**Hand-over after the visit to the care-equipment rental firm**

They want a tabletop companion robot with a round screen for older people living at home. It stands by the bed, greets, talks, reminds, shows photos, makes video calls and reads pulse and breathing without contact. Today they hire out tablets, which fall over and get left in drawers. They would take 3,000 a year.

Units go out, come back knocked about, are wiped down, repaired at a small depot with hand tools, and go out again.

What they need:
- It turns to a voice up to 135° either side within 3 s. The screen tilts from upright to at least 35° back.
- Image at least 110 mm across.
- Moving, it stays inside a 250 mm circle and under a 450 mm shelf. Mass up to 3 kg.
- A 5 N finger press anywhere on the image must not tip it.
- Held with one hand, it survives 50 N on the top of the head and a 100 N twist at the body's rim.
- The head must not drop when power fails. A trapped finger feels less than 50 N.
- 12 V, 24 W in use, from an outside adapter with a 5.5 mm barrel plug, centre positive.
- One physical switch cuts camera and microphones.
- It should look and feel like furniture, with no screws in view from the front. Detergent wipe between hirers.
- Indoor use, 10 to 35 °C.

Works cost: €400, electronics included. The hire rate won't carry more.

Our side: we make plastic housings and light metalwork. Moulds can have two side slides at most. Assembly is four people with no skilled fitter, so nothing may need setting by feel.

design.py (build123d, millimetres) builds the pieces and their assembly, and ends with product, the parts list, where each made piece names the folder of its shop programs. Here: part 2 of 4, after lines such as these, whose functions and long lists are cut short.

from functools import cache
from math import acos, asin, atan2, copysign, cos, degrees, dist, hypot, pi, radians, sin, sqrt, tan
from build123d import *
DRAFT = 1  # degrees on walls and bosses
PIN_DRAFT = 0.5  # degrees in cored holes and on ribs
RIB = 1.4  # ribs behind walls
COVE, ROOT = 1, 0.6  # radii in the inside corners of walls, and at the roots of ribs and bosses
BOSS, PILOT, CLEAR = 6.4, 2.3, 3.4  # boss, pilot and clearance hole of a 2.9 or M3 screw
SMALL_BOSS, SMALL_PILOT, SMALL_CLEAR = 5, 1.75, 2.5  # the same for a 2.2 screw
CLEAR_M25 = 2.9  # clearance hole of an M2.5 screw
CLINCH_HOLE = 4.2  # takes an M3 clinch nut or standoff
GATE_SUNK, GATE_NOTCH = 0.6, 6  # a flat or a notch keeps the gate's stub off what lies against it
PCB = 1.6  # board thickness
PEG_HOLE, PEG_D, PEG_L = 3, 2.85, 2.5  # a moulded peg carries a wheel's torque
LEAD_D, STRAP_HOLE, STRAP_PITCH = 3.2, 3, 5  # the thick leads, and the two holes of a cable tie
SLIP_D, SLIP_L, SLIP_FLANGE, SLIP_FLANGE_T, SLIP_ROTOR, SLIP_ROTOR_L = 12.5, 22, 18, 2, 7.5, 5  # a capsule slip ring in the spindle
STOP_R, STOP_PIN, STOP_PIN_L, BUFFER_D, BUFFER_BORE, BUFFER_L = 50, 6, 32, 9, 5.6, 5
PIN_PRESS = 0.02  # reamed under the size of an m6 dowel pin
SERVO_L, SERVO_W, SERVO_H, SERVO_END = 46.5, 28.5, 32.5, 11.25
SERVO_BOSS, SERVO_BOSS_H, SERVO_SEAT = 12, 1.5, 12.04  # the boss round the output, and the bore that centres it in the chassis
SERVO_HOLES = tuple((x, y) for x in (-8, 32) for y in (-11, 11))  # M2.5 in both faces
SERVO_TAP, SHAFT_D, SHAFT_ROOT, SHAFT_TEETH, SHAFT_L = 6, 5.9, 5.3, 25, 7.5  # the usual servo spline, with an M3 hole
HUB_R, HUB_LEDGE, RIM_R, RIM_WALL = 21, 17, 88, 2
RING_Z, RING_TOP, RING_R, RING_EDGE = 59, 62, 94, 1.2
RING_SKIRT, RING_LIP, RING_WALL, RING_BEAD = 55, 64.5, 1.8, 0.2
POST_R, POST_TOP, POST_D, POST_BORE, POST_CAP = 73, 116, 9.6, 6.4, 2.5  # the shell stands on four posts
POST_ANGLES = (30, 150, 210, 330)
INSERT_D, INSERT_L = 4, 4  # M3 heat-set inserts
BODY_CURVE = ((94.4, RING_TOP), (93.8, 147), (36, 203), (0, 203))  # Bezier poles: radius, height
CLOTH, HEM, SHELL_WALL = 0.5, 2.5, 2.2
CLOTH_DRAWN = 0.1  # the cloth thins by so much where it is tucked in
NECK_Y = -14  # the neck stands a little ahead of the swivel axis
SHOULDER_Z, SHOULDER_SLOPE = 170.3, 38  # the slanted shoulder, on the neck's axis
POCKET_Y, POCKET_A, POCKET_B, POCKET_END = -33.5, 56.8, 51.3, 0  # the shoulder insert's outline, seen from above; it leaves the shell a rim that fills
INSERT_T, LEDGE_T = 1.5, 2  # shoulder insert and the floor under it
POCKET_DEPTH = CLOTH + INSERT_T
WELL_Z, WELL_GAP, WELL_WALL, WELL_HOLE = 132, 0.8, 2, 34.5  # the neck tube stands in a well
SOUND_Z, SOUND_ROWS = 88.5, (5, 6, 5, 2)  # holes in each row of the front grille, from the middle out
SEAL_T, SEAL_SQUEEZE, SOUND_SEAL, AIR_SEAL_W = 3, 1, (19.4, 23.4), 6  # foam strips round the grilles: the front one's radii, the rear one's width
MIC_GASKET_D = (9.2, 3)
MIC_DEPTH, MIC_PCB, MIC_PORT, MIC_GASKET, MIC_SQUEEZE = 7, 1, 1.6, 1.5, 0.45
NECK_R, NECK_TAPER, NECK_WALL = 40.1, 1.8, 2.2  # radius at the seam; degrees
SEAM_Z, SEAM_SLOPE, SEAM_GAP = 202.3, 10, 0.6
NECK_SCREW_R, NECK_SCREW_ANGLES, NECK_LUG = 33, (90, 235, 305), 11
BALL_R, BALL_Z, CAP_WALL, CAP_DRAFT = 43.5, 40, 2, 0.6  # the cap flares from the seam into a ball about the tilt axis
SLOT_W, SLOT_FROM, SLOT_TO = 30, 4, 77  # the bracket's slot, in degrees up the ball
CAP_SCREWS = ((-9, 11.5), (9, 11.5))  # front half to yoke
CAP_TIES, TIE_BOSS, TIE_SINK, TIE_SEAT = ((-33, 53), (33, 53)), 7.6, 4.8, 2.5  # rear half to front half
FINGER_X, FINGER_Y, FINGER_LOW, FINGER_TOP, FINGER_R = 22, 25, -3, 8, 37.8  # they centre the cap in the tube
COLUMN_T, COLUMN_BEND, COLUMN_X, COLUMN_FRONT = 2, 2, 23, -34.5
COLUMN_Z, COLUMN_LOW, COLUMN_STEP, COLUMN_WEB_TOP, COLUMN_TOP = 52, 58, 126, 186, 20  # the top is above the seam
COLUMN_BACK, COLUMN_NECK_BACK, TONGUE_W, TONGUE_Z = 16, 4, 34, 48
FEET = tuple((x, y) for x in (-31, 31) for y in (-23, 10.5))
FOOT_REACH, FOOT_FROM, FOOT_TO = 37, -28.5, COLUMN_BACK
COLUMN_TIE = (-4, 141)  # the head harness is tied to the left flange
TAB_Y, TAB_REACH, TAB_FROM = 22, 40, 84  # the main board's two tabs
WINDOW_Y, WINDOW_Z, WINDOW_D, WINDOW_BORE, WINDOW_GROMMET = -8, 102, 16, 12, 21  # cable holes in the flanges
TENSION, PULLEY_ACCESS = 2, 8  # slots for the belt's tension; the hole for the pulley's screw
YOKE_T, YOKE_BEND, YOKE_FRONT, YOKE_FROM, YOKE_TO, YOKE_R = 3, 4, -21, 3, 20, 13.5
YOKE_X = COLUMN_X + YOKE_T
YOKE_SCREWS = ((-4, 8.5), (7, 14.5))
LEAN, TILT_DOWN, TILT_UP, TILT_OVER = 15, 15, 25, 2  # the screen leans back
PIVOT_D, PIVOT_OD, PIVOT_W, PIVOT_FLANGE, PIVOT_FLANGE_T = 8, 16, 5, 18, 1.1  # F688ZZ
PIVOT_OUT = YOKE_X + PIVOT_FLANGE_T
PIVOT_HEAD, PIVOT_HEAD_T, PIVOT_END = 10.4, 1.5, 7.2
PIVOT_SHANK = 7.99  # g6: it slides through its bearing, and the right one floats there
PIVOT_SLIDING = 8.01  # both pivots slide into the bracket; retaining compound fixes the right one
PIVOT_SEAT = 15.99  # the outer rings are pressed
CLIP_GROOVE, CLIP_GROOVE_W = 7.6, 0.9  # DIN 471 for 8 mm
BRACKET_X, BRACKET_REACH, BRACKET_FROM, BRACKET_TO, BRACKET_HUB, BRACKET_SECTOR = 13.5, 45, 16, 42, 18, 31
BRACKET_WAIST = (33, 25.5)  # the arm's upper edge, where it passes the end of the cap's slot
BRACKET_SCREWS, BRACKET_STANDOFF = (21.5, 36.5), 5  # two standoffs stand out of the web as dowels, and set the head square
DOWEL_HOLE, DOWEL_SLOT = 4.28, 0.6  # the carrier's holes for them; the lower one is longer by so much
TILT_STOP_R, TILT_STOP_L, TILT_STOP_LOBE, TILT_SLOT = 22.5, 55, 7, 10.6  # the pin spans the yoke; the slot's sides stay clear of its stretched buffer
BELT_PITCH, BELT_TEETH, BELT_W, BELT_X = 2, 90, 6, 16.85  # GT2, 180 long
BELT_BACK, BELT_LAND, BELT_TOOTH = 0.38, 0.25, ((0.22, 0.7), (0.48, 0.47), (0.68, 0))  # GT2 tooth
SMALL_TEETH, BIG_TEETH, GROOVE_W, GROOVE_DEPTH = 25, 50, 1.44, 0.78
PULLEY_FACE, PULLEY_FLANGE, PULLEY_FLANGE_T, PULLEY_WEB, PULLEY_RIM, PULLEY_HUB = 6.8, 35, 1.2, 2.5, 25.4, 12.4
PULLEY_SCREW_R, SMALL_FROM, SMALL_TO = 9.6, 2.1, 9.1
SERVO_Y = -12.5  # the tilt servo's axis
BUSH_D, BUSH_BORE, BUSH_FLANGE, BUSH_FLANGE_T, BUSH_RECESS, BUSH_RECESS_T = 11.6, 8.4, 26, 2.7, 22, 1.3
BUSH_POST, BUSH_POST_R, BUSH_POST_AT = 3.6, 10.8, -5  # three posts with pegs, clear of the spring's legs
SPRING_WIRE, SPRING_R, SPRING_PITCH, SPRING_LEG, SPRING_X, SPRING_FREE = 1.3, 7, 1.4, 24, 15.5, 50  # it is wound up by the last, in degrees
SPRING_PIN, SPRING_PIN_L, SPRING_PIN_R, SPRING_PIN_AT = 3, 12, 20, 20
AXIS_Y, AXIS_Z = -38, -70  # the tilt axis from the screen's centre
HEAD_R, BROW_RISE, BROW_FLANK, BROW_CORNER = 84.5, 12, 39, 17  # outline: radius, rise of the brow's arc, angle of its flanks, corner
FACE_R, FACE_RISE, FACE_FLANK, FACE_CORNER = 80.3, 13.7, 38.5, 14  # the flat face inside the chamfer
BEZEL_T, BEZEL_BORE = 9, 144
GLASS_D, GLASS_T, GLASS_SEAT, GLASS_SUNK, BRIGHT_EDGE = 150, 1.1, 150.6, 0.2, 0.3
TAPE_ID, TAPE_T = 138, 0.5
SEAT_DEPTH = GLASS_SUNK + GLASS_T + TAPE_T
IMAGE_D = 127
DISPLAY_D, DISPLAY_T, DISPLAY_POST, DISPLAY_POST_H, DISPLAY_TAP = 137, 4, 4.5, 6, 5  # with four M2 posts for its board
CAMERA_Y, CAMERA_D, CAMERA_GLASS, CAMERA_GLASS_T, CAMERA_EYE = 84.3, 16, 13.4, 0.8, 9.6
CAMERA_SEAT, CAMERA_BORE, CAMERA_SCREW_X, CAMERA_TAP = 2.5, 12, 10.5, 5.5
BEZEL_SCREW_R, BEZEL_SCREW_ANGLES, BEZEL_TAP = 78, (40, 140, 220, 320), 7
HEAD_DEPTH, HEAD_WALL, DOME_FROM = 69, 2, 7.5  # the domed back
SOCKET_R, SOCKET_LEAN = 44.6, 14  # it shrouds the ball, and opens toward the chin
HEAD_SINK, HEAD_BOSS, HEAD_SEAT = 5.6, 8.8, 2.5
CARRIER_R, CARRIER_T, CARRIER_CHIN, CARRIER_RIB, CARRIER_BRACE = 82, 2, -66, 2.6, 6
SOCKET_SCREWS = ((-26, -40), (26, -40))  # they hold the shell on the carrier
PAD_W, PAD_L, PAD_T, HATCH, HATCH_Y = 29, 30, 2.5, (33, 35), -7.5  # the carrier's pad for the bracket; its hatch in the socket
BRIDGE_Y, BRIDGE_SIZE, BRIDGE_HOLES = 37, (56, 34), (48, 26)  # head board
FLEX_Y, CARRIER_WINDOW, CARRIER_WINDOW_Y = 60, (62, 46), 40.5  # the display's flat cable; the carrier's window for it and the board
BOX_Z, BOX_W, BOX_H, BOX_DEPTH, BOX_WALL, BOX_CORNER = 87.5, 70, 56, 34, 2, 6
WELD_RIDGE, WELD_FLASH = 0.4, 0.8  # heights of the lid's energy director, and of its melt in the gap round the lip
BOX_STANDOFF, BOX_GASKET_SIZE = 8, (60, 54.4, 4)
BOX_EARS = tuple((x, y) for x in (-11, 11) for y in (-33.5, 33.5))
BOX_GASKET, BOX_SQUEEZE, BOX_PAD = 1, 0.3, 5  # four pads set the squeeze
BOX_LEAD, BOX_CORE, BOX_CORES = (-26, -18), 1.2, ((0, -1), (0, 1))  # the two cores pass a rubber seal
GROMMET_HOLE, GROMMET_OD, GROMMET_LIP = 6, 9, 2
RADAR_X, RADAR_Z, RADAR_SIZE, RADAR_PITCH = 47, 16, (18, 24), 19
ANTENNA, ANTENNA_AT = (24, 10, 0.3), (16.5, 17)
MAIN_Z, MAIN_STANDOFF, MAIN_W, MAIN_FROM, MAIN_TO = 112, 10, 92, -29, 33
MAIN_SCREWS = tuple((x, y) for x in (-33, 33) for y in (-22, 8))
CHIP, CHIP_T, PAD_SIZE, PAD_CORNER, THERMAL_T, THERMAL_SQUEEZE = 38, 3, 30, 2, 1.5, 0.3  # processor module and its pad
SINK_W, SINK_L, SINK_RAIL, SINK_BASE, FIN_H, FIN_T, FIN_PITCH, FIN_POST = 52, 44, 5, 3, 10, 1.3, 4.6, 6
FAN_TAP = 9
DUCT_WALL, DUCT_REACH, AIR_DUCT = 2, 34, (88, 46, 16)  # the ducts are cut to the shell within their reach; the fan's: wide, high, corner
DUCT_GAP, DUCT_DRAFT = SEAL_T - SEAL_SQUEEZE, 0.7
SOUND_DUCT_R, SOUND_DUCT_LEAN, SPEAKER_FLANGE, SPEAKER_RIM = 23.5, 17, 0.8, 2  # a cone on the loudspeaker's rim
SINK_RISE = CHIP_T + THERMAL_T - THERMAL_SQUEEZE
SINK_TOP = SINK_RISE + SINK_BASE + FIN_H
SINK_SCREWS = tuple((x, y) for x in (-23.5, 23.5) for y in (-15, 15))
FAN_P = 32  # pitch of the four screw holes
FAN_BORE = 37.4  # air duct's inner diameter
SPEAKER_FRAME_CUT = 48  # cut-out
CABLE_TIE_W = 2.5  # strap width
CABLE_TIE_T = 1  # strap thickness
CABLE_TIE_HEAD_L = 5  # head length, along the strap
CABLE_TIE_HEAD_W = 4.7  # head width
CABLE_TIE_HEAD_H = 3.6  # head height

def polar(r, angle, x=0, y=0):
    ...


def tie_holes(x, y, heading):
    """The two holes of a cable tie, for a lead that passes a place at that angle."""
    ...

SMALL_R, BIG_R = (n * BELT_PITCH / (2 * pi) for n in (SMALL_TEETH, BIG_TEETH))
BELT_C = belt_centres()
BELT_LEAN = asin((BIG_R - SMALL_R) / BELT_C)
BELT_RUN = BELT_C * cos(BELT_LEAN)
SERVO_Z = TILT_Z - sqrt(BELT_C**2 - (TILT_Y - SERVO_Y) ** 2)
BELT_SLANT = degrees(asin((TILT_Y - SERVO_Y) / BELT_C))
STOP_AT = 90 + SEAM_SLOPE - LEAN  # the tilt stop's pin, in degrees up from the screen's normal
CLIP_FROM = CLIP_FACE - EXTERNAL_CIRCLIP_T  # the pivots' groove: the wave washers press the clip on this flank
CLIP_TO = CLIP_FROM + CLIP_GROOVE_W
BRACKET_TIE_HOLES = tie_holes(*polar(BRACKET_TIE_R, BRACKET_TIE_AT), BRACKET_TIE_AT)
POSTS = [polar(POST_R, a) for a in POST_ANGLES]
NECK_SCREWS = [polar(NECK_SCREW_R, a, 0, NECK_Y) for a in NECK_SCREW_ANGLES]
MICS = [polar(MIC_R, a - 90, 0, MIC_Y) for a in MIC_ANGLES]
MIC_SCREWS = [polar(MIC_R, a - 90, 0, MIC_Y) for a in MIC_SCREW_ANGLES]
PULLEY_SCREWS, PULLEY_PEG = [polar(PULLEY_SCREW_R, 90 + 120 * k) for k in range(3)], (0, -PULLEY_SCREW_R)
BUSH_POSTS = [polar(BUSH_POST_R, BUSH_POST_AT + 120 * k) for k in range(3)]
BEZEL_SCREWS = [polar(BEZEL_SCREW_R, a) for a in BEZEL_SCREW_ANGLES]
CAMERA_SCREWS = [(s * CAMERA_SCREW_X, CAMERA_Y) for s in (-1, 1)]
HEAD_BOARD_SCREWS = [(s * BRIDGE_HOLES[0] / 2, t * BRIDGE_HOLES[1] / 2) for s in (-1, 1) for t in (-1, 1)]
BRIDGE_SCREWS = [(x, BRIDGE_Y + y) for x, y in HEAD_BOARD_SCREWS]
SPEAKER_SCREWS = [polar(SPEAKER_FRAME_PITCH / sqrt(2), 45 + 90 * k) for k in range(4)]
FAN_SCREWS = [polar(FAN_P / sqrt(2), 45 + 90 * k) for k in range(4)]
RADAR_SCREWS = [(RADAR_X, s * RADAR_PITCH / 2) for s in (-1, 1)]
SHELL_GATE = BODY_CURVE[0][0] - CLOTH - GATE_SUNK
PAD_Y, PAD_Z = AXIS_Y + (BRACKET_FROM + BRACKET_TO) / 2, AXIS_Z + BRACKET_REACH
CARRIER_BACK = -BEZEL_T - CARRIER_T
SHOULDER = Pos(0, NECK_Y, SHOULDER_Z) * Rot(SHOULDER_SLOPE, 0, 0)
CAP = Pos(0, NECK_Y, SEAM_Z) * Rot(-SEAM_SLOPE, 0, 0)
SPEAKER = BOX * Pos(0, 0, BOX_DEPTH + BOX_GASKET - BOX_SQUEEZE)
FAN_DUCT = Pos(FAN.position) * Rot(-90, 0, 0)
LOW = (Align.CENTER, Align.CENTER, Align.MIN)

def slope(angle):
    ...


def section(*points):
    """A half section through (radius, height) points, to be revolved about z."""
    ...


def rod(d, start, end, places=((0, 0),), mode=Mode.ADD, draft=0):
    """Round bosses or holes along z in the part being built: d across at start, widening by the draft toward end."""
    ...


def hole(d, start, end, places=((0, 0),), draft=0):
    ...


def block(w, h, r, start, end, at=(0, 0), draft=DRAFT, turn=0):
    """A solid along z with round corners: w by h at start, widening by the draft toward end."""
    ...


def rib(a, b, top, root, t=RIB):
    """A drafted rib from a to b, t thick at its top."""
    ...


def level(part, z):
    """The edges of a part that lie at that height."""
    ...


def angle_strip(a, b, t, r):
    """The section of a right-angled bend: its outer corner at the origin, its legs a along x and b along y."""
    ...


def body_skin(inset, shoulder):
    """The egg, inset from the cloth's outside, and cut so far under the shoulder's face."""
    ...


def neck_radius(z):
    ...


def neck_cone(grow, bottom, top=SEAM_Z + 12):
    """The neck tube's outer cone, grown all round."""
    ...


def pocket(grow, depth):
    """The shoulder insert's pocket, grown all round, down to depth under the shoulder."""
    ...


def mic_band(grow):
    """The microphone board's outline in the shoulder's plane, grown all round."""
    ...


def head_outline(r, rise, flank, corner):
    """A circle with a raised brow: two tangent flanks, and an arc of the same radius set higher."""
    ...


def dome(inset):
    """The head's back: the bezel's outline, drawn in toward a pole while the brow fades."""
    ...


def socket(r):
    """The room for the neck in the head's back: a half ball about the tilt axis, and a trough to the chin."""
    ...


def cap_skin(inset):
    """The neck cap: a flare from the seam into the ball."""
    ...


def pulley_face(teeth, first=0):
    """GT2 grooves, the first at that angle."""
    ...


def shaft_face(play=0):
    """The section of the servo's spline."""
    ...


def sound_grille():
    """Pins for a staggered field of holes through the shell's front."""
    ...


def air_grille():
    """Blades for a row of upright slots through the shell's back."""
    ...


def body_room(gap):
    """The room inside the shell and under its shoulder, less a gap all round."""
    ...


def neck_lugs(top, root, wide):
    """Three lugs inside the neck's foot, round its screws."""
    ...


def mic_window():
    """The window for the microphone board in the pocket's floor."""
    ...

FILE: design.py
def make_body_shell():
    with BuildPart() as bosses:
        with Locations(*[Location(post, a) for post, a in zip(POSTS, POST_ANGLES)]):
            rod(BOSS, POST_TOP, SHOULDER_Z, draft=PIN_DRAFT)
        add([rib(polar(POST_R, a), polar(RIM_R, a), POST_TOP + 1, SHOULDER_Z) for a in POST_ANGLES])
    with BuildPart() as room:
        add(body_room(0))
        add(neck_cone(WELL_GAP + WELL_WALL, WELL_Z - WELL_WALL), mode=Mode.SUBTRACT)
        fillet(room.faces().filter_by(GeomType.PLANE).sort_by(Axis.Z)[1:].edges() + room.edges(Select.NEW), COVE)
        add(bosses.part, mode=Mode.SUBTRACT)
        fillet(room.edges(Select.NEW), ROOT)
    with BuildPart() as way:
        rod(2 * WELL_HOLE, WELL_Z - WELL_WALL - 1, WELL_Z + 1, [(0, NECK_Y)])
        add(neck_lugs(WELL_Z + 2, WELL_Z - WELL_WALL - 2, BOSS + 0.6), mode=Mode.SUBTRACT)
    with BuildPart() as shell:
        add(body_skin(CLOTH, CLOTH))
        split(bisect_by=Plane.XY.offset(RING_TOP + CLOTH))
        add([pocket(CLOTH, POCKET_DEPTH), neck_cone(WELL_GAP, WELL_Z)], mode=Mode.SUBTRACT)
        fillet(level(shell, WELL_Z), WELL_GAP)  # the neck tube's foot stands inside it
        add(room.part, mode=Mode.SUBTRACT)
        hole(PILOT, POST_TOP + 15, POST_TOP, POSTS, PIN_DRAFT)
        add([way.part, mic_window()], mode=Mode.SUBTRACT)
        hole(CLEAR, WELL_Z - WELL_WALL - 1, WELL_Z + 1, NECK_SCREWS)
        hole(GATE_NOTCH, WELL_Z - WELL_WALL - 1, WELL_Z + 1, [(0, NECK_Y - WELL_HOLE - 0.9)])  # for the neck tube's gate
        add([*sound_grille(), *air_grille()], mode=Mode.SUBTRACT)
        split(bisect_by=Plane((0, SHELL_GATE, RING_TOP + CLOTH), z_dir=(0, 1, slope(PIN_DRAFT))), keep=Keep.BOTTOM)  # a flat at the rear keeps the gate's stub off the cloth
    return shell.part


def cloth_last():
    """What the body cloth lies on: the shell's outside, with the pocket and a recess behind the neck."""
    with BuildPart() as collar:  # the edge is tucked down behind the neck
        add(neck_cone(WELL_GAP, WELL_Z))
        split(bisect_by=Plane(SHOULDER * Pos(0, 0, -HEM) * Rot(-8, 0, 0)))
    with BuildPart() as last:
        add(body_skin(CLOTH, CLOTH))
        split(bisect_by=Plane.XY.offset(RING_TOP + CLOTH))
        add([pocket(CLOTH, POCKET_DEPTH), collar.part], mode=Mode.SUBTRACT)
    return last.part


def make_body_cloth():
    with BuildPart() as crest:  # it rolls over the rim behind the neck
        add(neck_cone(WELL_GAP - CLOTH_DRAWN, SHOULDER_Z + 10))
        add(body_skin(CLOTH / 2, -CLOTH), mode=Mode.SUBTRACT)
    with BuildPart() as cloth:
        add(body_skin(0, CLOTH / 2))  # it is drawn thin over the shoulder's edge
        split(bisect_by=Plane.XY.offset(RING_TOP))
        add([cloth_last(), pocket(CLOTH_DRAWN, 2 * POCKET_DEPTH), neck_cone(WELL_GAP - CLOTH, WELL_Z), crest.part], mode=Mode.SUBTRACT)
        hole(2 * (BODY_CURVE[0][0] - HEM), RING_Z, RING_LIP)  # the hem turns in under the shell's rim
    return cloth.part


def shoulder_outline(inset):
    """The crescent round the neck, in the shoulder's plane. Its square edge just clears the pocket and the neck."""
    stretch, tan_s = 1 / cos(radians(SHOULDER_SLOPE)), slope(SHOULDER_SLOPE)
    gap, back = 0.1 + inset, POCKET_DEPTH * tan_s
    front = -neck_radius(SHOULDER_Z - NECK_R * tan_s) * stretch - back
    rear = neck_radius(SHOULDER_Z + NECK_R * tan_s) * stretch
    with BuildSketch() as outline:
        with Locations((0, (POCKET_Y - NECK_Y) * stretch - back / 2)):
            Ellipse(POCKET_A - gap - 0.1, POCKET_B * stretch - back / 2 - gap)
        with Locations((0, (front + rear) / 2)):
            Ellipse(neck_radius(SHOULDER_Z) + 0.25 + gap, (rear - front) / 2 + 0.1 + gap, mode=Mode.SUBTRACT)
        split(bisect_by=Plane.XZ.offset(back + gap - (POCKET_END - NECK_Y) * stretch))
    return outline.sketch


def make_shoulder_insert():
    with BuildPart() as insert:
        extrude(Plane.XY.offset(-CLOTH) * shoulder_outline(CLOTH), INSERT_T, dir=(0, 0, -1))
        rod(SMALL_BOSS, -MIC_DEPTH, -CLOTH - 1, MIC_SCREWS, draft=DRAFT)
        hole(SMALL_PILOT - 0.05, 0, -MIC_DEPTH, MIC_SCREWS, 0.6)
        rod(SMALL_BOSS, MIC_GASKET - MIC_SQUEEZE - MIC_DEPTH, -CLOTH - 1, MICS, draft=DRAFT)  # sound ducts
        hole(MIC_PORT, 0, -MIC_DEPTH, MICS, 0.6)
    return insert.part


def make_shoulder_cloth():
    with BuildPart() as cloth:
        extrude(shoulder_outline(0), POCKET_DEPTH, dir=(0, 0, -1))
        extrude(Plane.XY.offset(-CLOTH) * shoulder_outline(CLOTH), POCKET_DEPTH, dir=(0, 0, -1), mode=Mode.SUBTRACT)
    return cloth.part


def make_microphone_gasket():
    with BuildPart() as gasket:
        rod(MIC_GASKET_D[0], 0, MIC_GASKET)
        hole(MIC_GASKET_D[1], 0, MIC_GASKET)
    return gasket.part


def make_microphone_board():  # its bare side lies on the gaskets
    with BuildPart() as board:
        extrude(mic_band(0), MIC_PCB)
        hole(2.4, 0, MIC_PCB, MIC_SCREWS)
        hole(0.5, 0, MIC_PCB, MICS)  # sound ports
    return board.part


# ---------------------------------------------------------------- Loudspeaker box and heat sink

def make_speaker_box():
    with BuildPart() as box:
        add(block(BOX_W, BOX_H, BOX_CORNER, 0, BOX_DEPTH, draft=-DRAFT))
        add(block(BOX_W - 2 * BOX_WALL, BOX_H - 2 * BOX_WALL, BOX_CORNER - BOX_WALL, 0, BOX_DEPTH - BOX_WALL, draft=-DRAFT), mode=Mode.SUBTRACT)
        fillet(level(box, BOX_DEPTH - BOX_WALL), COVE)
        rod(BOSS - 0.4, BOX_DEPTH - 11, BOX_DEPTH - 1, SPEAKER_SCREWS, draft=PIN_DRAFT)
        fillet(box.edges(Select.NEW), ROOT / 2)
        rod(BOX_PAD, BOX_DEPTH, BOX_DEPTH + BOX_GASKET - BOX_SQUEEZE, SPEAKER_SCREWS)
        hole(PILOT, BOX_DEPTH - 9.5, BOX_DEPTH + BOX_GASKET, SPEAKER_SCREWS, PIN_DRAFT)
        hole(SPEAKER_FRAME_CUT, BOX_DEPTH - BOX_WALL - 1, BOX_DEPTH)
    return box.part


def make_speaker_lid(welded=True):  # with the box's two ears, each for two grommets, and the radar's shelf
    (ear_x, ear_y), lip = BOX_EARS[-1], BOX_WALL + 0.2
    with BuildPart() as lid:
        with BuildSketch():
            RectangleRounded(BOX_W, BOX_H, BOX_CORNER)
            RectangleRounded(2 * (ear_x + GROMMET_HOLE), 2 * (ear_y + GROMMET_HOLE), GROMMET_HOLE)
            with Locations((RADAR_X - RADAR_SIZE[0] / 2, 0)):
                RectangleRounded(2 * RADAR_SIZE[0], RADAR_SIZE[1] + 4, 4)
        extrude(amount=-BOX_WALL)
        add(block(BOX_W - 2 * lip, BOX_H - 2 * lip, BOX_CORNER - lip, 0, 2, draft=-DRAFT))
        if welded:
            add(block(BOX_W - 2 * BOX_WALL, BOX_H - 2 * BOX_WALL, BOX_CORNER - BOX_WALL, 0, WELD_FLASH, draft=-DRAFT))
        else:  # as moulded: a ridge of 90 degrees under the middle of the box's rim starts the ultrasonic weld
            with BuildSketch(mode=Mode.PRIVATE) as seam:
                RectangleRounded(BOX_W - BOX_WALL, BOX_H - BOX_WALL, BOX_CORNER - BOX_WALL / 2)
            with BuildSketch(Plane.XZ.shift_origin(((BOX_W - BOX_WALL) / 2, 0, 0))):
                Polygon((-WELD_RIDGE, 0), (WELD_RIDGE, 0), (0, WELD_RIDGE), align=None)
            sweep(path=seam.wire())
        add(block(BOX_W - 2 * (lip + RIB), BOX_H - 2 * (lip + RIB), BOX_CORNER - lip - RIB, 0, 2), mode=Mode.SUBTRACT)
        rod(SMALL_BOSS, RADAR_Z, -1, RADAR_SCREWS, draft=PIN_DRAFT)
        hole(SMALL_PILOT, RADAR_Z - 7, RADAR_Z, RADAR_SCREWS, PIN_DRAFT)
        hole(SMALL_CLEAR, RADAR_Z - 7, -BOX_WALL, RADAR_SCREWS, PIN_DRAFT)
        hole(GROMMET_HOLE, -BOX_WALL, 0, [*BOX_EARS, BOX_LEAD])
    return lid.part


def make_speaker_gasket():
    with BuildPart() as gasket:
        with BuildSketch():
            RectangleRounded(*BOX_GASKET_SIZE)
        extrude(amount=BOX_GASKET)
        hole(SPEAKER_FRAME_CUT, 0, BOX_GASKET)
        hole(BOX_PAD + 0.4, 0, BOX_GASKET, SPEAKER_SCREWS)
    return gasket.part


def sound_cone(grow, start):
    """The speaker duct's inside, grown all round: a cone, whose roof follows the shoulder."""
    low, high = (SOUND_DUCT_R + grow - (z - SPEAKER_RIM) * slope(SOUND_DUCT_LEAN) for z in (start, DUCT_REACH))
    roof = Plane(SPEAKER.inverse() * SHOULDER).offset(grow - POCKET_DEPTH - LEDGE_T - DUCT_GAP - DUCT_WALL)
    return Solid.make_cone(low, high, DUCT_REACH - start, Plane.XY.offset(start)).split(roof, Keep.BOTTOM)


def make_speaker_duct():  # it leads the sound to the grille, and keeps it from the microphones
    with BuildPart() as duct:
        add(sound_cone(DUCT_WALL, SPEAKER_RIM))
        add(SPEAKER.inverse() * body_skin(CLOTH + SHELL_WALL + DUCT_GAP, 0), mode=Mode.INTERSECT)
        with BuildSketch(Plane.XY.offset(SPEAKER_RIM)):
            Circle(SOUND_DUCT_R + DUCT_WALL)
            for x, y in SPEAKER_SCREWS:
                SlotCenterPoint((0.85 * x, 0.85 * y), (x, y), BOSS)
        extrude(amount=DUCT_WALL)
        rod(BOSS - 0.8, SPEAKER_FLANGE, SPEAKER_RIM, SPEAKER_SCREWS)
        add(sound_cone(0, 0), mode=Mode.SUBTRACT)
        hole(CLEAR, 0, SPEAKER_RIM + DUCT_WALL, SPEAKER_SCREWS)
    return duct.part


def make_fan_duct():  # a tray on the fan's outlet: all its air must leave by the rear grille
    wide, high, corner = AIR_DUCT
    with BuildPart() as duct:
        add(block(wide, high, corner, 0, DUCT_REACH, draft=-DUCT_DRAFT))
        add(FAN_DUCT.inverse() * body_room(DUCT_GAP), mode=Mode.INTERSECT)
        add(block(wide - 2 * DUCT_WALL, high - 2 * DUCT_WALL, corner - DUCT_WALL, DUCT_WALL, DUCT_REACH, draft=DUCT_DRAFT), mode=Mode.SUBTRACT)
        hole(FAN_BORE, 0, DUCT_WALL)
        hole(CLEAR, 0, DUCT_WALL, FAN_SCREWS)
    return duct.part


def main_board_outline():
    with BuildSketch() as outline:
        with Locations((0, (MAIN_FROM + MAIN_TO) / 2)):
            RectangleRounded(MAIN_W, MAIN_TO - MAIN_FROM, 3)
    return outline.sketch


def make_main_board():
    with BuildPart() as board:
        extrude(main_board_outline(), PCB)
        hole(3.2, 0, PCB, MAIN_SCREWS)
        hole(2.7, 0, PCB, SINK_SCREWS)
    return board.part


def head_board_outline():
    with BuildSketch() as outline:
        RectangleRounded(*BRIDGE_SIZE, 2)
    return outline.sketch


def make_head_board():
    with BuildPart() as board:
        extrude(head_board_outline(), PCB)
        hole(2.4, 0, PCB, HEAD_BOARD_SCREWS)
    return board.part


def make_thermal_pad():  # a self-adhesive gap pad
    with BuildPart() as pad:
        with BuildSketch():
            RectangleRounded(PAD_SIZE, PAD_SIZE, PAD_CORNER)
        extrude(amount=THERMAL_T)
    return pad.part


def sink_profile():
    """The extrusion's section: two rails on the board, a base over the module, fins, and two posts for the fan."""
    with BuildSketch() as profile:
        Rectangle(SINK_W, SINK_RISE + SINK_BASE, align=(Align.CENTER, Align.MIN))
        Rectangle(SINK_W - 2 * SINK_RAIL, SINK_RISE, align=(Align.CENTER, Align.MIN), mode=Mode.SUBTRACT)
        with Locations((0, SINK_TOP)):
            with GridLocations(FIN_PITCH, 0, 5, 1):
                Rectangle(FIN_T, FIN_H, align=(Align.CENTER, Align.MAX))
            with GridLocations(FAN_P, 0, 2, 1):
                Rectangle(FIN_POST, FIN_H, align=(Align.CENTER, Align.MAX))
        fillet(profile.vertices(), 0.5)
    return profile.sketch


def make_heat_sink():
    with BuildPart() as sink:
        extrude(Plane.XZ * sink_profile(), SINK_L / 2, both=True)
        hole(2.5, 0, SINK_TOP, SINK_SCREWS)  # M2.5
        hole(3, SINK_TOP - FAN_TAP - 2, SINK_TOP, FAN_SCREWS)  # M3
    return sink.part


# ---------------------------------------------------------------- Neck

def on_cap(y, z):
    """A point of the cap's side view, in the robot's."""
    return tuple((CAP * Pos(0, y, z)).position)[1:]


def column_flange():
    """A flange's flat part seen from the side (y, z), with its window and the yoke's screw holes."""
    start, edge = COLUMN_FRONT + COLUMN_T + COLUMN_BEND, YOKE_FRONT + YOKE_T + YOKE_BEND + 0.5
    with BuildSketch() as flange:
        Polygon((start, COLUMN_LOW), (COLUMN_BACK, COLUMN_LOW), (COLUMN_BACK, COLUMN_STEP), (COLUMN_NECK_BACK, COLUMN_STEP),
                (COLUMN_NECK_BACK, on_cap(YOKE_R, COLUMN_TOP)[1]), on_cap(edge, COLUMN_TOP), on_cap(edge, 0), (start + 1, COLUMN_WEB_TOP), (start, COLUMN_WEB_TOP), align=None)
        fillet(flange.vertices().sort_by(Axis.Y)[-2:] + [flange.vertices().sort_by_distance((COLUMN_NECK_BACK, COLUMN_STEP, 0))[0]], 3)
        with Locations((WINDOW_Y, WINDOW_Z)):
            Circle(WINDOW_D / 2, mode=Mode.SUBTRACT)
        with Locations(*[on_cap(*p) for p in YOKE_SCREWS]):
            Circle(CLINCH_HOLE / 2, mode=Mode.SUBTRACT)
    return flange.sketch


def column_openings(side):
    """The servo's slots and the cable tie's holes in the left flange; the way to the pulley's screw in the right one."""
    with BuildSketch() as openings:
        if side < 0:
            with Locations(*[(SERVO_Y + y, SERVO_Z - x) for x, y in SERVO_HOLES]):
                SlotCenterToCenter(TENSION, CLEAR_M25, rotation=90)
            with Locations(*tie_holes(*COLUMN_TIE, 90)):
                Circle(STRAP_HOLE / 2)
        else:
            with Locations((SERVO_Y, SERVO_Z)):
                SlotCenterToCenter(TENSION, PULLEY_ACCESS, rotation=90)
    return openings.sketch


def make_column():  # a channel with two feet and two tabs for the main board
    inner, bend = COLUMN_X - COLUMN_T, COLUMN_T + COLUMN_BEND
    with BuildPart() as column:
        extrude(Plane((-COLUMN_X, COLUMN_FRONT, COLUMN_LOW)) * angle_strip(COLUMN_X, bend + 0.5, COLUMN_T, COLUMN_BEND), COLUMN_WEB_TOP - COLUMN_LOW, dir=(0, 0, 1))
        extrude(Plane.YZ.offset(-inner) * column_flange(), COLUMN_T, dir=(-1, 0, 0))
        foot = Plane((-inner, FOOT_FROM, COLUMN_Z), x_dir=(-1, 0, 0), z_dir=(0, 1, 0))
        extrude(foot * angle_strip(FOOT_REACH - inner, COLUMN_LOW - COLUMN_Z, COLUMN_T, COLUMN_BEND), FOOT_TO - FOOT_FROM, dir=(0, 1, 0))
        tab = Plane((-inner, TAB_Y, TAB_FROM), x_dir=(-1, 0, 0), z_dir=(0, 0, 1))
        extrude(tab * angle_strip(TAB_REACH - inner, TAB_Y - COLUMN_BACK, COLUMN_T, COLUMN_BEND), COLUMN_STEP - TAB_FROM, dir=(0, 0, 1))
        mirror(about=Plane.YZ)
        with Locations((0, COLUMN_FRONT, TONGUE_Z)):
            Box(TONGUE_W, COLUMN_T, COLUMN_LOW - TONGUE_Z, align=(Align.CENTER, Align.MIN, Align.MIN))
        for side in (-1, 1):
            extrude(Plane.YZ * column_openings(side), COLUMN_X, dir=(side, 0, 0), mode=Mode.SUBTRACT)
        hole(CLEAR + 0.2, COLUMN_Z, COLUMN_LOW, FEET)
        for y, places in ((COLUMN_FRONT, [(x, BOX_Z + z) for x, z in BOX_EARS]), (TAB_Y - COLUMN_T, [(x, MAIN_Z + z) for x, z in MAIN_SCREWS])):
            with BuildSketch(Plane.XZ.offset(-y)):
                with Locations(*places):
                    Circle(CLINCH_HOLE / 2)
            extrude(amount=-COLUMN_T, mode=Mode.SUBTRACT)
    return column.part


def yoke_cheek():
    """A cheek's flat part seen from the side (y, z), with its screw holes."""
    start = YOKE_FRONT + YOKE_T + YOKE_BEND
    with BuildSketch() as cheek:
        Polygon((start, YOKE_FROM), (YOKE_R, YOKE_FROM), (YOKE_R, BALL_Z), (-YOKE_R, BALL_Z), (-YOKE_R, YOKE_TO), (start, YOKE_TO), align=None)
        lean = degrees(asin((YOKE_R - TILT_STOP_LOBE) / TILT_STOP_R))
        ends = ((YOKE_R, BALL_Z), (TILT_STOP_LOBE, BALL_Z + TILT_STOP_R))
        Polygon(*[polar(r, lean, 0, z) for r, z in ends], *[polar(r, 180 - lean, 0, z) for r, z in ends[::-1]], align=None)
        for r, z in ends:
            with Locations((0, z)):
                Circle(r)
        with Locations(*YOKE_SCREWS):
            Circle(CLEAR / 2, mode=Mode.SUBTRACT)
    return cheek.sketch


def make_yoke():  # the seats of the bearings and of the stop pin are reamed in line after bending
    with BuildPart() as yoke:
        extrude(Plane((-YOKE_X, YOKE_FRONT, YOKE_FROM)) * angle_strip(YOKE_X, YOKE_T + YOKE_BEND + 0.25, YOKE_T, YOKE_BEND), YOKE_TO - YOKE_FROM, dir=(0, 0, 1))
        extrude(Plane.YZ.offset(-COLUMN_X) * yoke_cheek(), YOKE_T, dir=(-1, 0, 0))
        mirror(about=Plane.YZ)
        with Locations(Plane.YZ.offset(-YOKE_X)):
            hole(PIVOT_SEAT, 0, 2 * YOKE_X, [(0, BALL_Z)])
            hole(STOP_PIN - PIN_PRESS, 0, 2 * YOKE_X, [(0, BALL_Z + TILT_STOP_R)])
        with Locations(Plane.XZ.offset(-YOKE_FRONT)):
            hole(CLEAR, -YOKE_T, 0, CAP_SCREWS)
    return yoke.part


def make_neck_tube():
    with BuildPart() as lugs:
        add(neck_lugs(WELL_Z + NECK_LUG, WELL_Z, BOSS))
        add(neck_cone(-NECK_WALL / 2, WELL_Z), mode=Mode.INTERSECT)
    with BuildPart() as tube:
        add(neck_cone(0, WELL_Z))
        add(neck_cone(-NECK_WALL, WELL_Z), mode=Mode.SUBTRACT)
        split(bisect_by=Plane(CAP), keep=Keep.BOTTOM)
        add(lugs.part)
        hole(PILOT, WELL_Z + NECK_LUG - 2, WELL_Z, NECK_SCREWS, PIN_DRAFT)
    return tube.part


def finger_room(bottom):
    """What bounds the cap's fingers: a lead-in inside the tube, and above the seam the middle of the cap's wall."""
    tip, wall = FINGER_R - 0.6, NECK_R - CAP_WALL / 2
    with BuildPart() as room:
        revolve(section((0, bottom), (tip, bottom), (tip, FINGER_LOW), (FINGER_R, 0.5), (wall + 0.2, 1.3), (wall + 1.3, FINGER_TOP + 1), (0, FINGER_TOP + 1)), Axis.Z)
    return room.part

def cap_half(side):
    """The front (side -1) or rear (side 1) half of the cap's wall. Its lower edge is drafted."""
    with BuildPart() as fingers:
        with Locations(Plane.XZ):
            add([block(RIB, FINGER_TOP - FINGER_LOW, 0, -side * FINGER_Y, -side * BALL_R, (x, (FINGER_LOW + FINGER_TOP) / 2 + 0.3), PIN_DRAFT) for x in (-FINGER_X, FINGER_X)])
        add(finger_room(-BALL_R), mode=Mode.INTERSECT)
    with BuildPart() as half:
        add(cap_skin(0))
        add(cap_skin(CAP_WALL), mode=Mode.SUBTRACT)
        split(bisect_by=Plane((0, 0, 0), z_dir=(0, side, 0)))
        split(bisect_by=Plane((0, 0, SEAM_GAP), z_dir=(0, -side * slope(CAP_DRAFT), 1)))
        add(fingers.part)
    return half.part


def cap_slot():
    """The slot through which the head bracket swings."""
    low = BALL_Z + BALL_R * sin(radians(SLOT_FROM))
    with BuildPart() as slot:
        with Locations(Plane.XZ):
            add(block(SLOT_W, BALL_R, 2, 0, BALL_R + 1, (0, low + 1 + BALL_R / 2)))
        split(bisect_by=Plane((0, 0, BALL_Z), z_dir=(0, -sin(radians(SLOT_TO)), -cos(radians(SLOT_TO)))))
    return slot.part


def make_cap_front():
    with BuildPart() as bosses:
        with Locations(Plane.XZ):
            rod(BOSS, -YOKE_FRONT, BALL_R, CAP_SCREWS, draft=PIN_DRAFT)
            rod(SMALL_BOSS, 0, BALL_R, CAP_TIES, draft=PIN_DRAFT)
        add(cap_skin(CAP_WALL / 2), mode=Mode.INTERSECT)
    with BuildPart() as cap:
        add([cap_half(-1), bosses.part])
        with Locations(Plane.XZ):
            hole(PILOT - 0.1, 17 - YOKE_FRONT, -YOKE_FRONT, CAP_SCREWS, PIN_DRAFT)
            hole(SMALL_PILOT - 0.15, 18, 0, CAP_TIES, PIN_DRAFT)
        add(cap_slot(), mode=Mode.SUBTRACT)
    return cap.part


def make_cap_rear():
    with BuildPart() as bosses:
        with Locations(Plane.XZ):
            rod(TIE_BOSS, 0, -BALL_R, CAP_TIES, draft=DRAFT)
        add(cap_skin(CAP_WALL / 2), mode=Mode.INTERSECT)
    with BuildPart() as cap:
        add([cap_half(1), bosses.part])
        with Locations(Plane.XZ):
            hole(TIE_SINK, -TIE_SEAT, -BALL_R, CAP_TIES, DRAFT)
            hole(SMALL_CLEAR, 0, -TIE_SEAT, CAP_TIES)
    return cap.part


# ---------------------------------------------------------------- Tilt drive

def bracket_arm():
    """An arm's flat part seen from the left: x toward the screen, y up it."""
    start, last = BRACKET_REACH - YOKE_T - YOKE_BEND, STOP_AT + TILT_DOWN + TILT_OVER
    with BuildSketch() as arm:
        with BuildLine():
            Polyline(polar(BRACKET_HUB, -50), (start - 1, BRACKET_FROM), (start, BRACKET_FROM), (start, BRACKET_TO), (start - 1, BRACKET_TO), BRACKET_WAIST, polar(BRACKET_SECTOR, 55))
            RadiusArc(polar(BRACKET_SECTOR, 55), polar(BRACKET_SECTOR, last + 14), -BRACKET_SECTOR)
            Line(polar(BRACKET_SECTOR, last + 14), polar(BRACKET_HUB, last + 62))
            ThreePointArc(polar(BRACKET_HUB, last + 62), polar(BRACKET_HUB, 240), polar(BRACKET_HUB, -50))
        make_face()
        fillet(arm.vertices().sort_by_distance((*BRACKET_WAIST, 0))[0], 2)
    return arm.sketch


def stop_slot():
    """The arc in each arm that the stop pin's buffer runs in."""
    slack = degrees((TILT_SLOT - BUFFER_D) / 2 / TILT_STOP_R)
    with BuildSketch() as slot:
        with BuildLine(mode=Mode.PRIVATE) as arc:
            CenterArc((0, 0), TILT_STOP_R, STOP_AT - TILT_UP - TILT_OVER + slack, TILT_UP + TILT_DOWN + 2 * (TILT_OVER - slack))
        SlotArc(arc.wire(), TILT_SLOT)
    return slot.sketch


def make_head_bracket():  # its origin lies on the tilt axis
    inner = BRACKET_X - YOKE_T
    left = Plane((0, 0, 0), x_dir=(0, 0, 1), z_dir=(-1, 0, 0))
    with BuildPart() as bracket:
        web = Plane((-BRACKET_X, BRACKET_FROM, BRACKET_REACH), x_dir=(1, 0, 0), z_dir=(0, 1, 0))
        extrude(web * angle_strip(BRACKET_X, YOKE_T + YOKE_BEND + 0.5, YOKE_T, YOKE_BEND), BRACKET_TO - BRACKET_FROM, dir=(0, 1, 0))
        extrude(left.offset(inner) * bracket_arm(), YOKE_T, dir=(-1, 0, 0))
        extrude(left * stop_slot(), BRACKET_X, dir=(-1, 0, 0), mode=Mode.SUBTRACT)
        mirror(about=Plane.YZ)
        with Locations(left):
            hole(PIVOT_SLIDING, -BRACKET_X, BRACKET_X)
            hole(PEG_HOLE, inner, BRACKET_X, BUSH_POSTS)
            hole(SPRING_PIN - PIN_PRESS, inner, BRACKET_X, [polar(SPRING_PIN_R, SPRING_PIN_AT)])
            hole(2.5, -BRACKET_X, -inner, PULLEY_SCREWS)  # M2.5
            hole(PEG_HOLE, -BRACKET_X, -inner, [PULLEY_PEG])
            hole(STRAP_HOLE, -BRACKET_X, -inner, BRACKET_TIE_HOLES)
        hole(CLINCH_HOLE, BRACKET_REACH - YOKE_T, BRACKET_REACH, [(0, y) for y in BRACKET_SCREWS])
    return bracket.part


def belt_point(s, h):
    """The point s along the belt, from where it leaves the small pulley, and h outside its pitch line."""
    wrap = BIG_R * (pi + 2 * BELT_LEAN)
    normal = 90 + degrees(BELT_LEAN)
    s %= BELT_TEETH * BELT_PITCH
    if s < BELT_RUN:
        return polar(s, normal - 90, *polar(SMALL_R + h, normal))
    if s < BELT_RUN + wrap:
        return polar(BIG_R + h, normal - degrees((s - BELT_RUN) / BIG_R), BELT_C)
    if s < 2 * BELT_RUN + wrap:
        return polar(s - BELT_RUN - wrap, 270 - normal, *polar(BIG_R + h, -normal, BELT_C))
    return polar(SMALL_R + h, -normal - degrees((s - 2 * BELT_RUN - wrap) / SMALL_R))


BELT_PHASE = BELT_RUN + BIG_R * (BELT_LEAN + radians(180 + LEAN - BELT_SLANT))  # a tooth lies in the big pulley's first groove
SMALL_PHASE = 270 - BELT_SLANT + degrees(BELT_LEAN - BELT_PHASE % BELT_PITCH / SMALL_R)  # which sets the small pulley's turn


def make_belt():
    tooth = [(-u, -BELT_LAND - d) for u, d in BELT_TOOTH[::-1]] + [(u, -BELT_LAND - d) for u, d in BELT_TOOTH]
    teeth = [belt_point(BELT_PHASE + k * BELT_PITCH + u, h) for k in range(BELT_TEETH) for u, h in tooth]
    (ax, ay), (bx, by) = belt_point(0, BELT_BACK), belt_point(BELT_RUN, BELT_BACK)
    with BuildPart() as belt:
        with BuildSketch():
            with BuildLine():
                Line((ax, ay), (bx, by))
                ThreePointArc((bx, by), (BELT_C + BIG_R + BELT_BACK, 0), (bx, -by))
                Line((bx, -by), (ax, -ay))
                ThreePointArc((ax, -ay), (-SMALL_R - BELT_BACK, 0), (ax, ay))
            make_face()
            Polygon(*teeth[::-1], align=None, mode=Mode.SUBTRACT)
        extrude(amount=BELT_W / 2, both=True)
    return belt.part


def make_servo_pulley():
    with BuildPart() as pulley:
        extrude(Plane.XY.offset(SMALL_FROM) * pulley_face(SMALL_TEETH), SMALL_TO - SMALL_FROM)
        extrude(shaft_face(0.02), SHAFT_L, mode=Mode.SUBTRACT)
        hole(CLEAR, 0, SMALL_TO)
        hole(1.6, SHAFT_L, SMALL_FROM, [polar(4.9, 30 + 60 * k) for k in range(6)], DRAFT)  # cored to an even wall
    return pulley.part


def make_head_pulley():  # the bracket's arm is its second flange
    rim = PULLEY_FACE + PULLEY_FLANGE_T
    with BuildPart() as pulley:
        extrude(pulley_face(BIG_TEETH), PULLEY_FACE)
        rod(PULLEY_FLANGE, PULLEY_FACE, rim)
        hole(PULLEY_RIM, PULLEY_WEB, rim, draft=DRAFT)
        rod(PULLEY_HUB, PULLEY_FACE, PULLEY_WEB, draft=DRAFT)
        hole(PIVOT_D + 0.15, PULLEY_FACE, 0, draft=PIN_DRAFT)
        hole(CLEAR_M25, 0, PULLEY_WEB, PULLEY_SCREWS)
        rod(PEG_D, -PEG_L, 0, [PULLEY_PEG])
    return pulley.part


def make_pivot():  # z is the left one's distance from the head's middle
    r, head, top = PIVOT_SHANK / 2, PIVOT_HEAD / 2, PIVOT_OUT + PIVOT_HEAD_T
    with BuildPart() as pivot:
        revolve(section((0, PIVOT_END), (r - 0.4, PIVOT_END), (r, PIVOT_END + 0.4), (r, CLIP_FROM), (CLIP_GROOVE / 2, CLIP_FROM),
                        (CLIP_GROOVE / 2, CLIP_TO), (r, CLIP_TO), (r, PIVOT_OUT), (head, PIVOT_OUT), (head, top), (0, top)), Axis.Z)
    return pivot.part


def make_friction_bush():  # the spring's mandrel, pegged to the left arm; the wave washers press its flange on the yoke
    back = COLUMN_X - BUSH_FLANGE_T
    with BuildPart() as bush:
        rod(BUSH_FLANGE, back, COLUMN_X)
        chamfer(bush.edges().sort_by(Axis.Z)[-1], 0.5)  # leads it into the yoke
        rod(BUSH_D, BRACKET_X, back, draft=PIN_DRAFT)
        rod(BUSH_POST, BRACKET_X, back, BUSH_POSTS, draft=PIN_DRAFT)
        rod(PEG_D, BRACKET_X - PEG_L, BRACKET_X, BUSH_POSTS)
        hole(BUSH_RECESS, COLUMN_X - BUSH_RECESS_T, COLUMN_X)
        hole(BUSH_BORE, COLUMN_X, BRACKET_X, draft=PIN_DRAFT)
    return bush.part


# One leg lies under the bracket's pin, the other behind the stop pin: lowering the head winds the coil up
SPRING_FROM = SPRING_PIN_AT + 90 - degrees(asin((SPRING_R + (SPRING_WIRE + SPRING_PIN) / 2) / SPRING_PIN_R))
SPRING_TO = 3 * 360 + STOP_AT - 90 + degrees(asin((SPRING_R + (SPRING_WIRE + STOP_PIN) / 2) / TILT_STOP_R))
SPRING_H = SPRING_PITCH * (SPRING_TO - SPRING_FROM) / 360
SPRING_TIPS = [(*polar(SPRING_LEG, at + way * 90, *polar(SPRING_R, at)), z) for at, way, z in ((SPRING_FROM, -1, SPRING_X), (SPRING_TO, 1, SPRING_X + SPRING_H))]


def make_torsion_spring():
    wrap, steps = SPRING_TO - SPRING_FROM, 48
    coil = [(*polar(SPRING_R, SPRING_FROM + wrap * k / steps), SPRING_X + SPRING_H * k / steps) for k in range(steps + 1)]
    ways = [(*polar(1, at + 90), 0) for at in (SPRING_FROM, SPRING_TO)]
    path = Wire([Edge.make_line(SPRING_TIPS[0], coil[0]), Edge.make_spline(coil, ways, scale=False), Edge.make_line(coil[-1], SPRING_TIPS[1])])
    with BuildPart() as spring:
        with BuildSketch(Plane(SPRING_TIPS[0], z_dir=ways[0])):
            Circle(SPRING_WIRE / 2)
        sweep(path=path)
    return spring.part


# ---------------------------------------------------------------- Head

def make_bezel():
    with BuildPart() as chamfer_cone:
        loft([Plane.XY.offset(-d) * head_outline(FACE_R + d, FACE_RISE, FACE_FLANK, FACE_CORNER + d) for d in (BEZEL_T, 0)], ruled=True)
    with BuildPart() as bezel:
        extrude(head_outline(HEAD_R, BROW_RISE, BROW_FLANK, BROW_CORNER), BEZEL_T, dir=(0, 0, -1))
        add(chamfer_cone.part, mode=Mode.INTERSECT)
        hole(BEZEL_BORE, -BEZEL_T, 0)
        hole(GLASS_SEAT, -SEAT_DEPTH, 0)
        revolve(section((0, 0), (GLASS_SEAT / 2 + BRIGHT_EDGE, 0), (GLASS_SEAT / 2, -BRIGHT_EDGE), (0, -BRIGHT_EDGE)), Axis.Z, mode=Mode.SUBTRACT)  # the bright inner edge
        hole(CAMERA_D, -CAMERA_SEAT, 0, [(0, CAMERA_Y)])
        hole(CAMERA_BORE, -BEZEL_T, 0, [(0, CAMERA_Y)])
        hole(2.5, -BEZEL_T, BEZEL_TAP - BEZEL_T, BEZEL_SCREWS)  # M2.5
        hole(2, -BEZEL_T, CAMERA_TAP - BEZEL_T, CAMERA_SCREWS)  # M2
    return bezel.part


def make_glass_tape():
    with BuildPart() as tape:
        rod(GLASS_D, 0, TAPE_T)
        hole(TAPE_ID, 0, TAPE_T)
    return tape.part


def make_camera_rim():
    with BuildPart() as rim:
        rod(CAMERA_D - 0.2, -CAMERA_SEAT, 0)
        hole(CAMERA_GLASS + 0.2, -CAMERA_GLASS_T - 0.1, 0)
        hole(CAMERA_EYE, -CAMERA_SEAT, 0)
    return rim.part


def make_head_carrier():
    front, pilot = CARRIER_RIB - BEZEL_T, BEZEL_BORE - 0.4
    with BuildPart() as carrier:
        rod(pilot, front, -BEZEL_T)  # a ring that centres in the bezel
        hole(pilot - 2 * RIB, front, -BEZEL_T)
        add([rib(polar(20, a, 0, PAD_Y), polar(pilot / 2 - RIB / 2, a), front, -BEZEL_T) for a in (-10, 30, 150, 190, 240, 300)])
        rod(2 * CARRIER_R, -BEZEL_T, CARRIER_BACK)
        fillet(level(carrier, -BEZEL_T).filter_by(lambda e: hypot(*tuple(e @ 0.5)[:2]) < pilot / 2 - RIB / 2), ROOT)  # the bezel sits in the corner outside the ring
        split(bisect_by=Plane.XZ.offset(-CARRIER_CHIN), keep=Keep.BOTTOM)
        add([block(PAD_W, PAD_L, 3, PAD_Z, CARRIER_BACK + 1, (0, PAD_Y)),  # the bracket's pad, and its braces
             *[rib((copysign(PAD_W / 2 - 2, x), PAD_Y + copysign(5, y)), (0.88 * x, 0.88 * y), CARRIER_BACK - CARRIER_BRACE, CARRIER_BACK + 1, 1.6) for x, y in BEZEL_SCREWS]])
        fillet(level(carrier, CARRIER_BACK).filter_by(lambda e: e.length < CARRIER_R), COVE)
        add(block(PAD_W - 2 * CARRIER_T, PAD_L - 2 * CARRIER_T, 1.5, PAD_Z + PAD_T, 0, (0, PAD_Y)), mode=Mode.SUBTRACT)
        fillet(level(carrier, PAD_Z + PAD_T), COVE)
        with BuildSketch(Plane.XY.offset(PAD_Z)):
            with Locations((0, AXIS_Y + BRACKET_SCREWS[0])):
                SlotCenterToCenter(DOWEL_SLOT, DOWEL_HOLE, rotation=90)
            with Locations((0, AXIS_Y + BRACKET_SCREWS[1])):
                Circle(DOWEL_HOLE / 2)
        extrude(amount=PAD_T, mode=Mode.SUBTRACT)
        hole(CLEAR_M25, CARRIER_BACK, -BEZEL_T, BEZEL_SCREWS)
        hole(CLEAR, CARRIER_BACK, -BEZEL_T, SOCKET_SCREWS)
        add(block(*CARRIER_WINDOW, 4, CARRIER_BACK, 0, (0, CARRIER_WINDOW_Y)), mode=Mode.SUBTRACT)  # the face comes on with its board and flat cables
        add(block(3 * CAMERA_SCREW_X, CAMERA_Y, 3, CARRIER_BACK, 0, (0, CAMERA_Y)), mode=Mode.SUBTRACT)  # room for the camera and its cable
    return carrier.part


def head_hatch():
    """The hatch in the socket, for the bracket and the harness."""
    with BuildPart() as hatch:
        add(block(*HATCH, 4, AXIS_Z + 6, CARRIER_BACK, (0, HATCH_Y)))
    return hatch.part


def make_head_shell():
    with BuildPart() as room:
        add(dome(HEAD_WALL))
        add(socket(SOCKET_R + HEAD_WALL), mode=Mode.SUBTRACT)
        fillet(room.edges(Select.NEW), COVE)
        add([block(HEAD_BOSS + 6, HEAD_BOSS, HEAD_BOSS / 2 - 0.1, CARRIER_BACK, -HEAD_DEPTH, polar(BEZEL_SCREW_R + 3, a), DRAFT, a) for a in BEZEL_SCREW_ANGLES], mode=Mode.SUBTRACT)
        fillet(room.edges(Select.NEW) - level(room, CARRIER_BACK), ROOT)  # the carrier lies on the bosses
        hole(BOSS - 0.8, CARRIER_BACK, AXIS_Z + 30, SOCKET_SCREWS, PIN_DRAFT)  # its two posts
        fillet(room.edges(Select.NEW), ROOT)
    with BuildPart() as shell:
        add(dome(0))
        split(bisect_by=Plane.XY.offset(-BEZEL_T), keep=Keep.BOTTOM)
        add(socket(SOCKET_R), mode=Mode.SUBTRACT)
        add(room.part, mode=Mode.SUBTRACT)
        hole(PILOT - 0.2, CARRIER_BACK - 19, CARRIER_BACK, SOCKET_SCREWS, PIN_DRAFT)
        hole(HEAD_SINK, CARRIER_BACK - HEAD_SEAT, -HEAD_DEPTH, BEZEL_SCREWS, DRAFT)
        hole(CLEAR_M25, CARRIER_BACK, CARRIER_BACK - HEAD_SEAT, BEZEL_SCREWS)
        add(head_hatch(), mode=Mode.SUBTRACT)
    return shell.part


# ---------------------------------------------------------------- Bought parts

def make_tube(outside, bore, length, edge=0):
    """A plain ring, pin or disc on z = 0: washers, standoffs, dowels, bearing rings, glass."""
    with BuildPart() as tube:
        rod(outside, 0, length)
        if bore:
            hole(bore, 0, length)
        if edge:
            chamfer(tube.edges().filter_by(GeomType.CIRCLE), edge)
    return tube.part


PAN_HEADS = {2: (4, 1.6), 2.2: (4.2, 1.8), 2.5: (5, 2.1), 2.9: (5.5, 2.4), 3: (5.6, 2.4)}  # ISO 7045 and tapping screws: across, high


@cache
def make_screw(d, length):
    """A pan head screw with a cross recess; sizes 2.2 and 2.9 are pointed and form their own thread."""
    across, high = PAN_HEADS[d]
    tip, point = (0.1 * d, 0.8 * d) if d in (2.2, 2.9) else (0.38 * d, 0.12 * d)
    with BuildPart() as screw:
        revolve(section((0, -length), (tip, -length), (d / 2, point - length), (d / 2, 0), (across / 2, 0), (across / 2, high / 2), (0.42 * across, 0.8 * high), (0.3 * across, high), (0, high)), Axis.Z)
        with BuildSketch(Plane.XY.offset(high)):
            Rectangle(0.52 * across, 0.13 * across)
            Rectangle(0.13 * across, 0.52 * across)
        extrude(amount=-0.6 * high, mode=Mode.SUBTRACT)
    return screw.part


def make_clinch_nut():
    with BuildPart() as nut:
        rod(6.3, 0, 1.5)
        rod(CLINCH_HOLE, -0.9, 0)
        hole(3, -0.9, 1.5)
    return nut.part


def make_insert():
    with BuildPart() as insert:
        rod(INSERT_D, -INSERT_L, 0)
        hole(3, -INSERT_L, 0)
    return insert.part


def make_flanged_ring():
    """The outer ring of an F688ZZ bearing."""
    with BuildPart() as ring:
        rod(PIVOT_OD, 0, PIVOT_W)
        chamfer(ring.edges().sort_by(Axis.Z)[0], 0.2)
        rod(PIVOT_FLANGE, PIVOT_W - PIVOT_FLANGE_T, PIVOT_W)
        hole(11, 0, PIVOT_W)
    return ring.part


def make_wave_washer(outside, bore, t, high):
    wave = (high - t) / 2
    rims = [Edge.make_spline([(*polar(d / 2, a), wave + wave * cos(radians(3 * a))) for a in range(0, 360, 10)], periodic=True) for d in (bore, outside)]
    with BuildPart() as washer:
        extrude(Face.make_surface_from_curves(*rims), amount=t, dir=(0, 0, 1))
    return washer.part


def make_grommet(panel_hole, bore, outside, panel, lip, places=((0, 0),)):
    with BuildPart() as grommet:
        rod(outside, -panel - lip, -panel)
        rod(outside, 0, lip)
        chamfer(grommet.edges().group_by(Axis.Z)[0] + grommet.edges().group_by(Axis.Z)[-1], 0.5)
        rod(panel_hole, -panel, 0)
        hole(bore, -panel - lip, lip, places)
    return grommet.part


def make_cable_tie(sheet):
    """Drawn tight round a lead that lies along x on a sheet, and round the web between two holes; its head is behind the sheet."""
    r = LEAD_D / 2 + 0.1
    with BuildPart() as tie:
        with BuildSketch(Plane.YZ):
            with Locations((0, r)):
                for grow, mode in ((CABLE_TIE_T, Mode.ADD), (0, Mode.SUBTRACT)):
                    Circle(r + grow, mode=mode)
                    Rectangle(2 * (r + grow), r + sheet + grow, align=(Align.CENTER, Align.MAX), mode=mode)
        extrude(amount=CABLE_TIE_W / 2, both=True)
        add(block(CABLE_TIE_HEAD_W, CABLE_TIE_HEAD_L, 1, -sheet, -sheet - CABLE_TIE_HEAD_H, draft=0))
    return tie.part


def make_slip_ring_stator():
    with BuildPart() as stator:
        rod(SLIP_D, -SLIP_L, 0)
        chamfer(stator.edges().sort_by(Axis.Z)[0], 0.5)
        rod(SLIP_FLANGE, 0, SLIP_FLANGE_T)
        hole(SLIP_ROTOR + 0.1, 3 - SLIP_L, SLIP_FLANGE_T)
        hole(SLIP_ROTOR + 2.1, 3 - SLIP_L, 0)
    return stator.part


def make_slip_ring_rotor():
    with BuildPart() as rotor:
        rod(SLIP_ROTOR + 2, 3 - SLIP_L, 0)  # the drum of rings
        rod(SLIP_ROTOR, 0, SLIP_FLANGE_T + SLIP_ROTOR_L)
    return rotor.part


def make_grille_seal(side):
    """A foam strip as it sticks inside the shell, round the front grille (side -1) or the rear one (side 1)."""
    wide, high, corner = AIR_DUCT
    with BuildPart() as seal:
        with BuildSketch(Plane.XZ):
            with Locations((0, SOUND_Z if side < 0 else MAIN_Z)):
                for k, mode in ((1, Mode.ADD), (0, Mode.SUBTRACT)):
                    grow = k * AIR_SEAL_W - DUCT_WALL - 0.6
                    if side < 0:
                        Circle(SOUND_SEAL[k], mode=mode)
                    else:
                        RectangleRounded(wide + 2 * grow, high + 2 * grow, corner + grow, mode=mode)
        extrude(amount=RING_R, dir=(0, side, 0))
        add(body_room(0), mode=Mode.INTERSECT)
        add(body_room(SEAL_T), mode=Mode.SUBTRACT)
    return seal.part


def make_servo_case():
    middle = (SERVO_L / 2 - SERVO_END, 0)
    with BuildPart() as case:
        for start, end, less in ((-SERVO_H, -24, 0), (-24, -10, 0.6), (-10, 0, 0)):  # back cover, motor case, gear case
            add(block(SERVO_L - less, SERVO_W - less, 2.5, start, end, middle, 0))
        rod(SERVO_BOSS, 0, SERVO_BOSS_H)
        chamfer(case.edges().sort_by(Axis.Z)[-1], 0.3)
        hole(SHAFT_D + 0.1, -8, SERVO_BOSS_H)
        hole(2.5, -SERVO_TAP - 1, 0, SERVO_HOLES)
        hole(2.5, -SERVO_H, SERVO_TAP + 1 - SERVO_H, SERVO_HOLES)
        with Locations((SERVO_L - SERVO_END, 0, -28)):
            Box(8, 10, 4.5, mode=Mode.SUBTRACT)  # the keyed socket of the bus lead
    return case.part


def make_servo_output():
    with BuildPart() as output:
        rod(SHAFT_D, -8, SMALL_FROM - 0.1)
        extrude(shaft_face(), SHAFT_L)
        hole(3, 0, SHAFT_L)
    return output.part


def make_processor():
    with BuildPart() as module:
        Box(CHIP, CHIP, 1, align=LOW)
        add(block(CHIP - 3, CHIP - 3, 1, 1, CHIP_T, draft=0))  # the shield
    return module.part


def make_radar():
    with BuildPart() as radar:
        add(block(*RADAR_SIZE, 1.5, 0, PCB, draft=0))
        add(block(6.5, 5, 0, PCB, PCB + 0.9, draft=0))  # the chip with its antennas
        add(block(4.4, 7, 0, -3, 0, (6.5, 0), 0))  # socket
        hole(2.4, 0, PCB, [(0, y) for _, y in RADAR_SCREWS])
    return radar.part


def make_antenna():
    with BuildPart() as antenna:
        Box(*ANTENNA, align=LOW)
    return antenna.part


def make_accelerometer():
    with BuildPart() as chip:
        Box(3, 3, 1, align=LOW)
    return chip.part


def make_display_frame():
    with BuildPart() as frame:
        rod(DISPLAY_D, -DISPLAY_T, 0)
        hole(IMAGE_D, -1.5, 0)
        back = -DISPLAY_T - DISPLAY_POST_H
        rod(DISPLAY_POST, back, -DISPLAY_T, BRIDGE_SCREWS)
        hole(2, back, back + DISPLAY_TAP, BRIDGE_SCREWS)
    return frame.part


def make_camera():
    with BuildPart() as camera:
        add(block(2 * CAMERA_SCREW_X + 6, 12, 1.5, -1, 0, draft=0))
        rod(CAMERA_BORE - 1, 0, 3)  # lens holder
        rod(CAMERA_EYE - 1.2, 3, BEZEL_T - CAMERA_GLASS_T - 0.8)
        revolve(section((0, 6.4), (1.5, 6.4), (3, BEZEL_T - 1.5), (0, BEZEL_T - 1.5)), Axis.Z, mode=Mode.SUBTRACT)  # the lens's hood
        add(block(11, 4, 0, -2.2, -1, (0, -3), 0))  # socket
        hole(2.2, -1, 0, [(x, 0) for x, _ in CAMERA_SCREWS])
    return camera.part
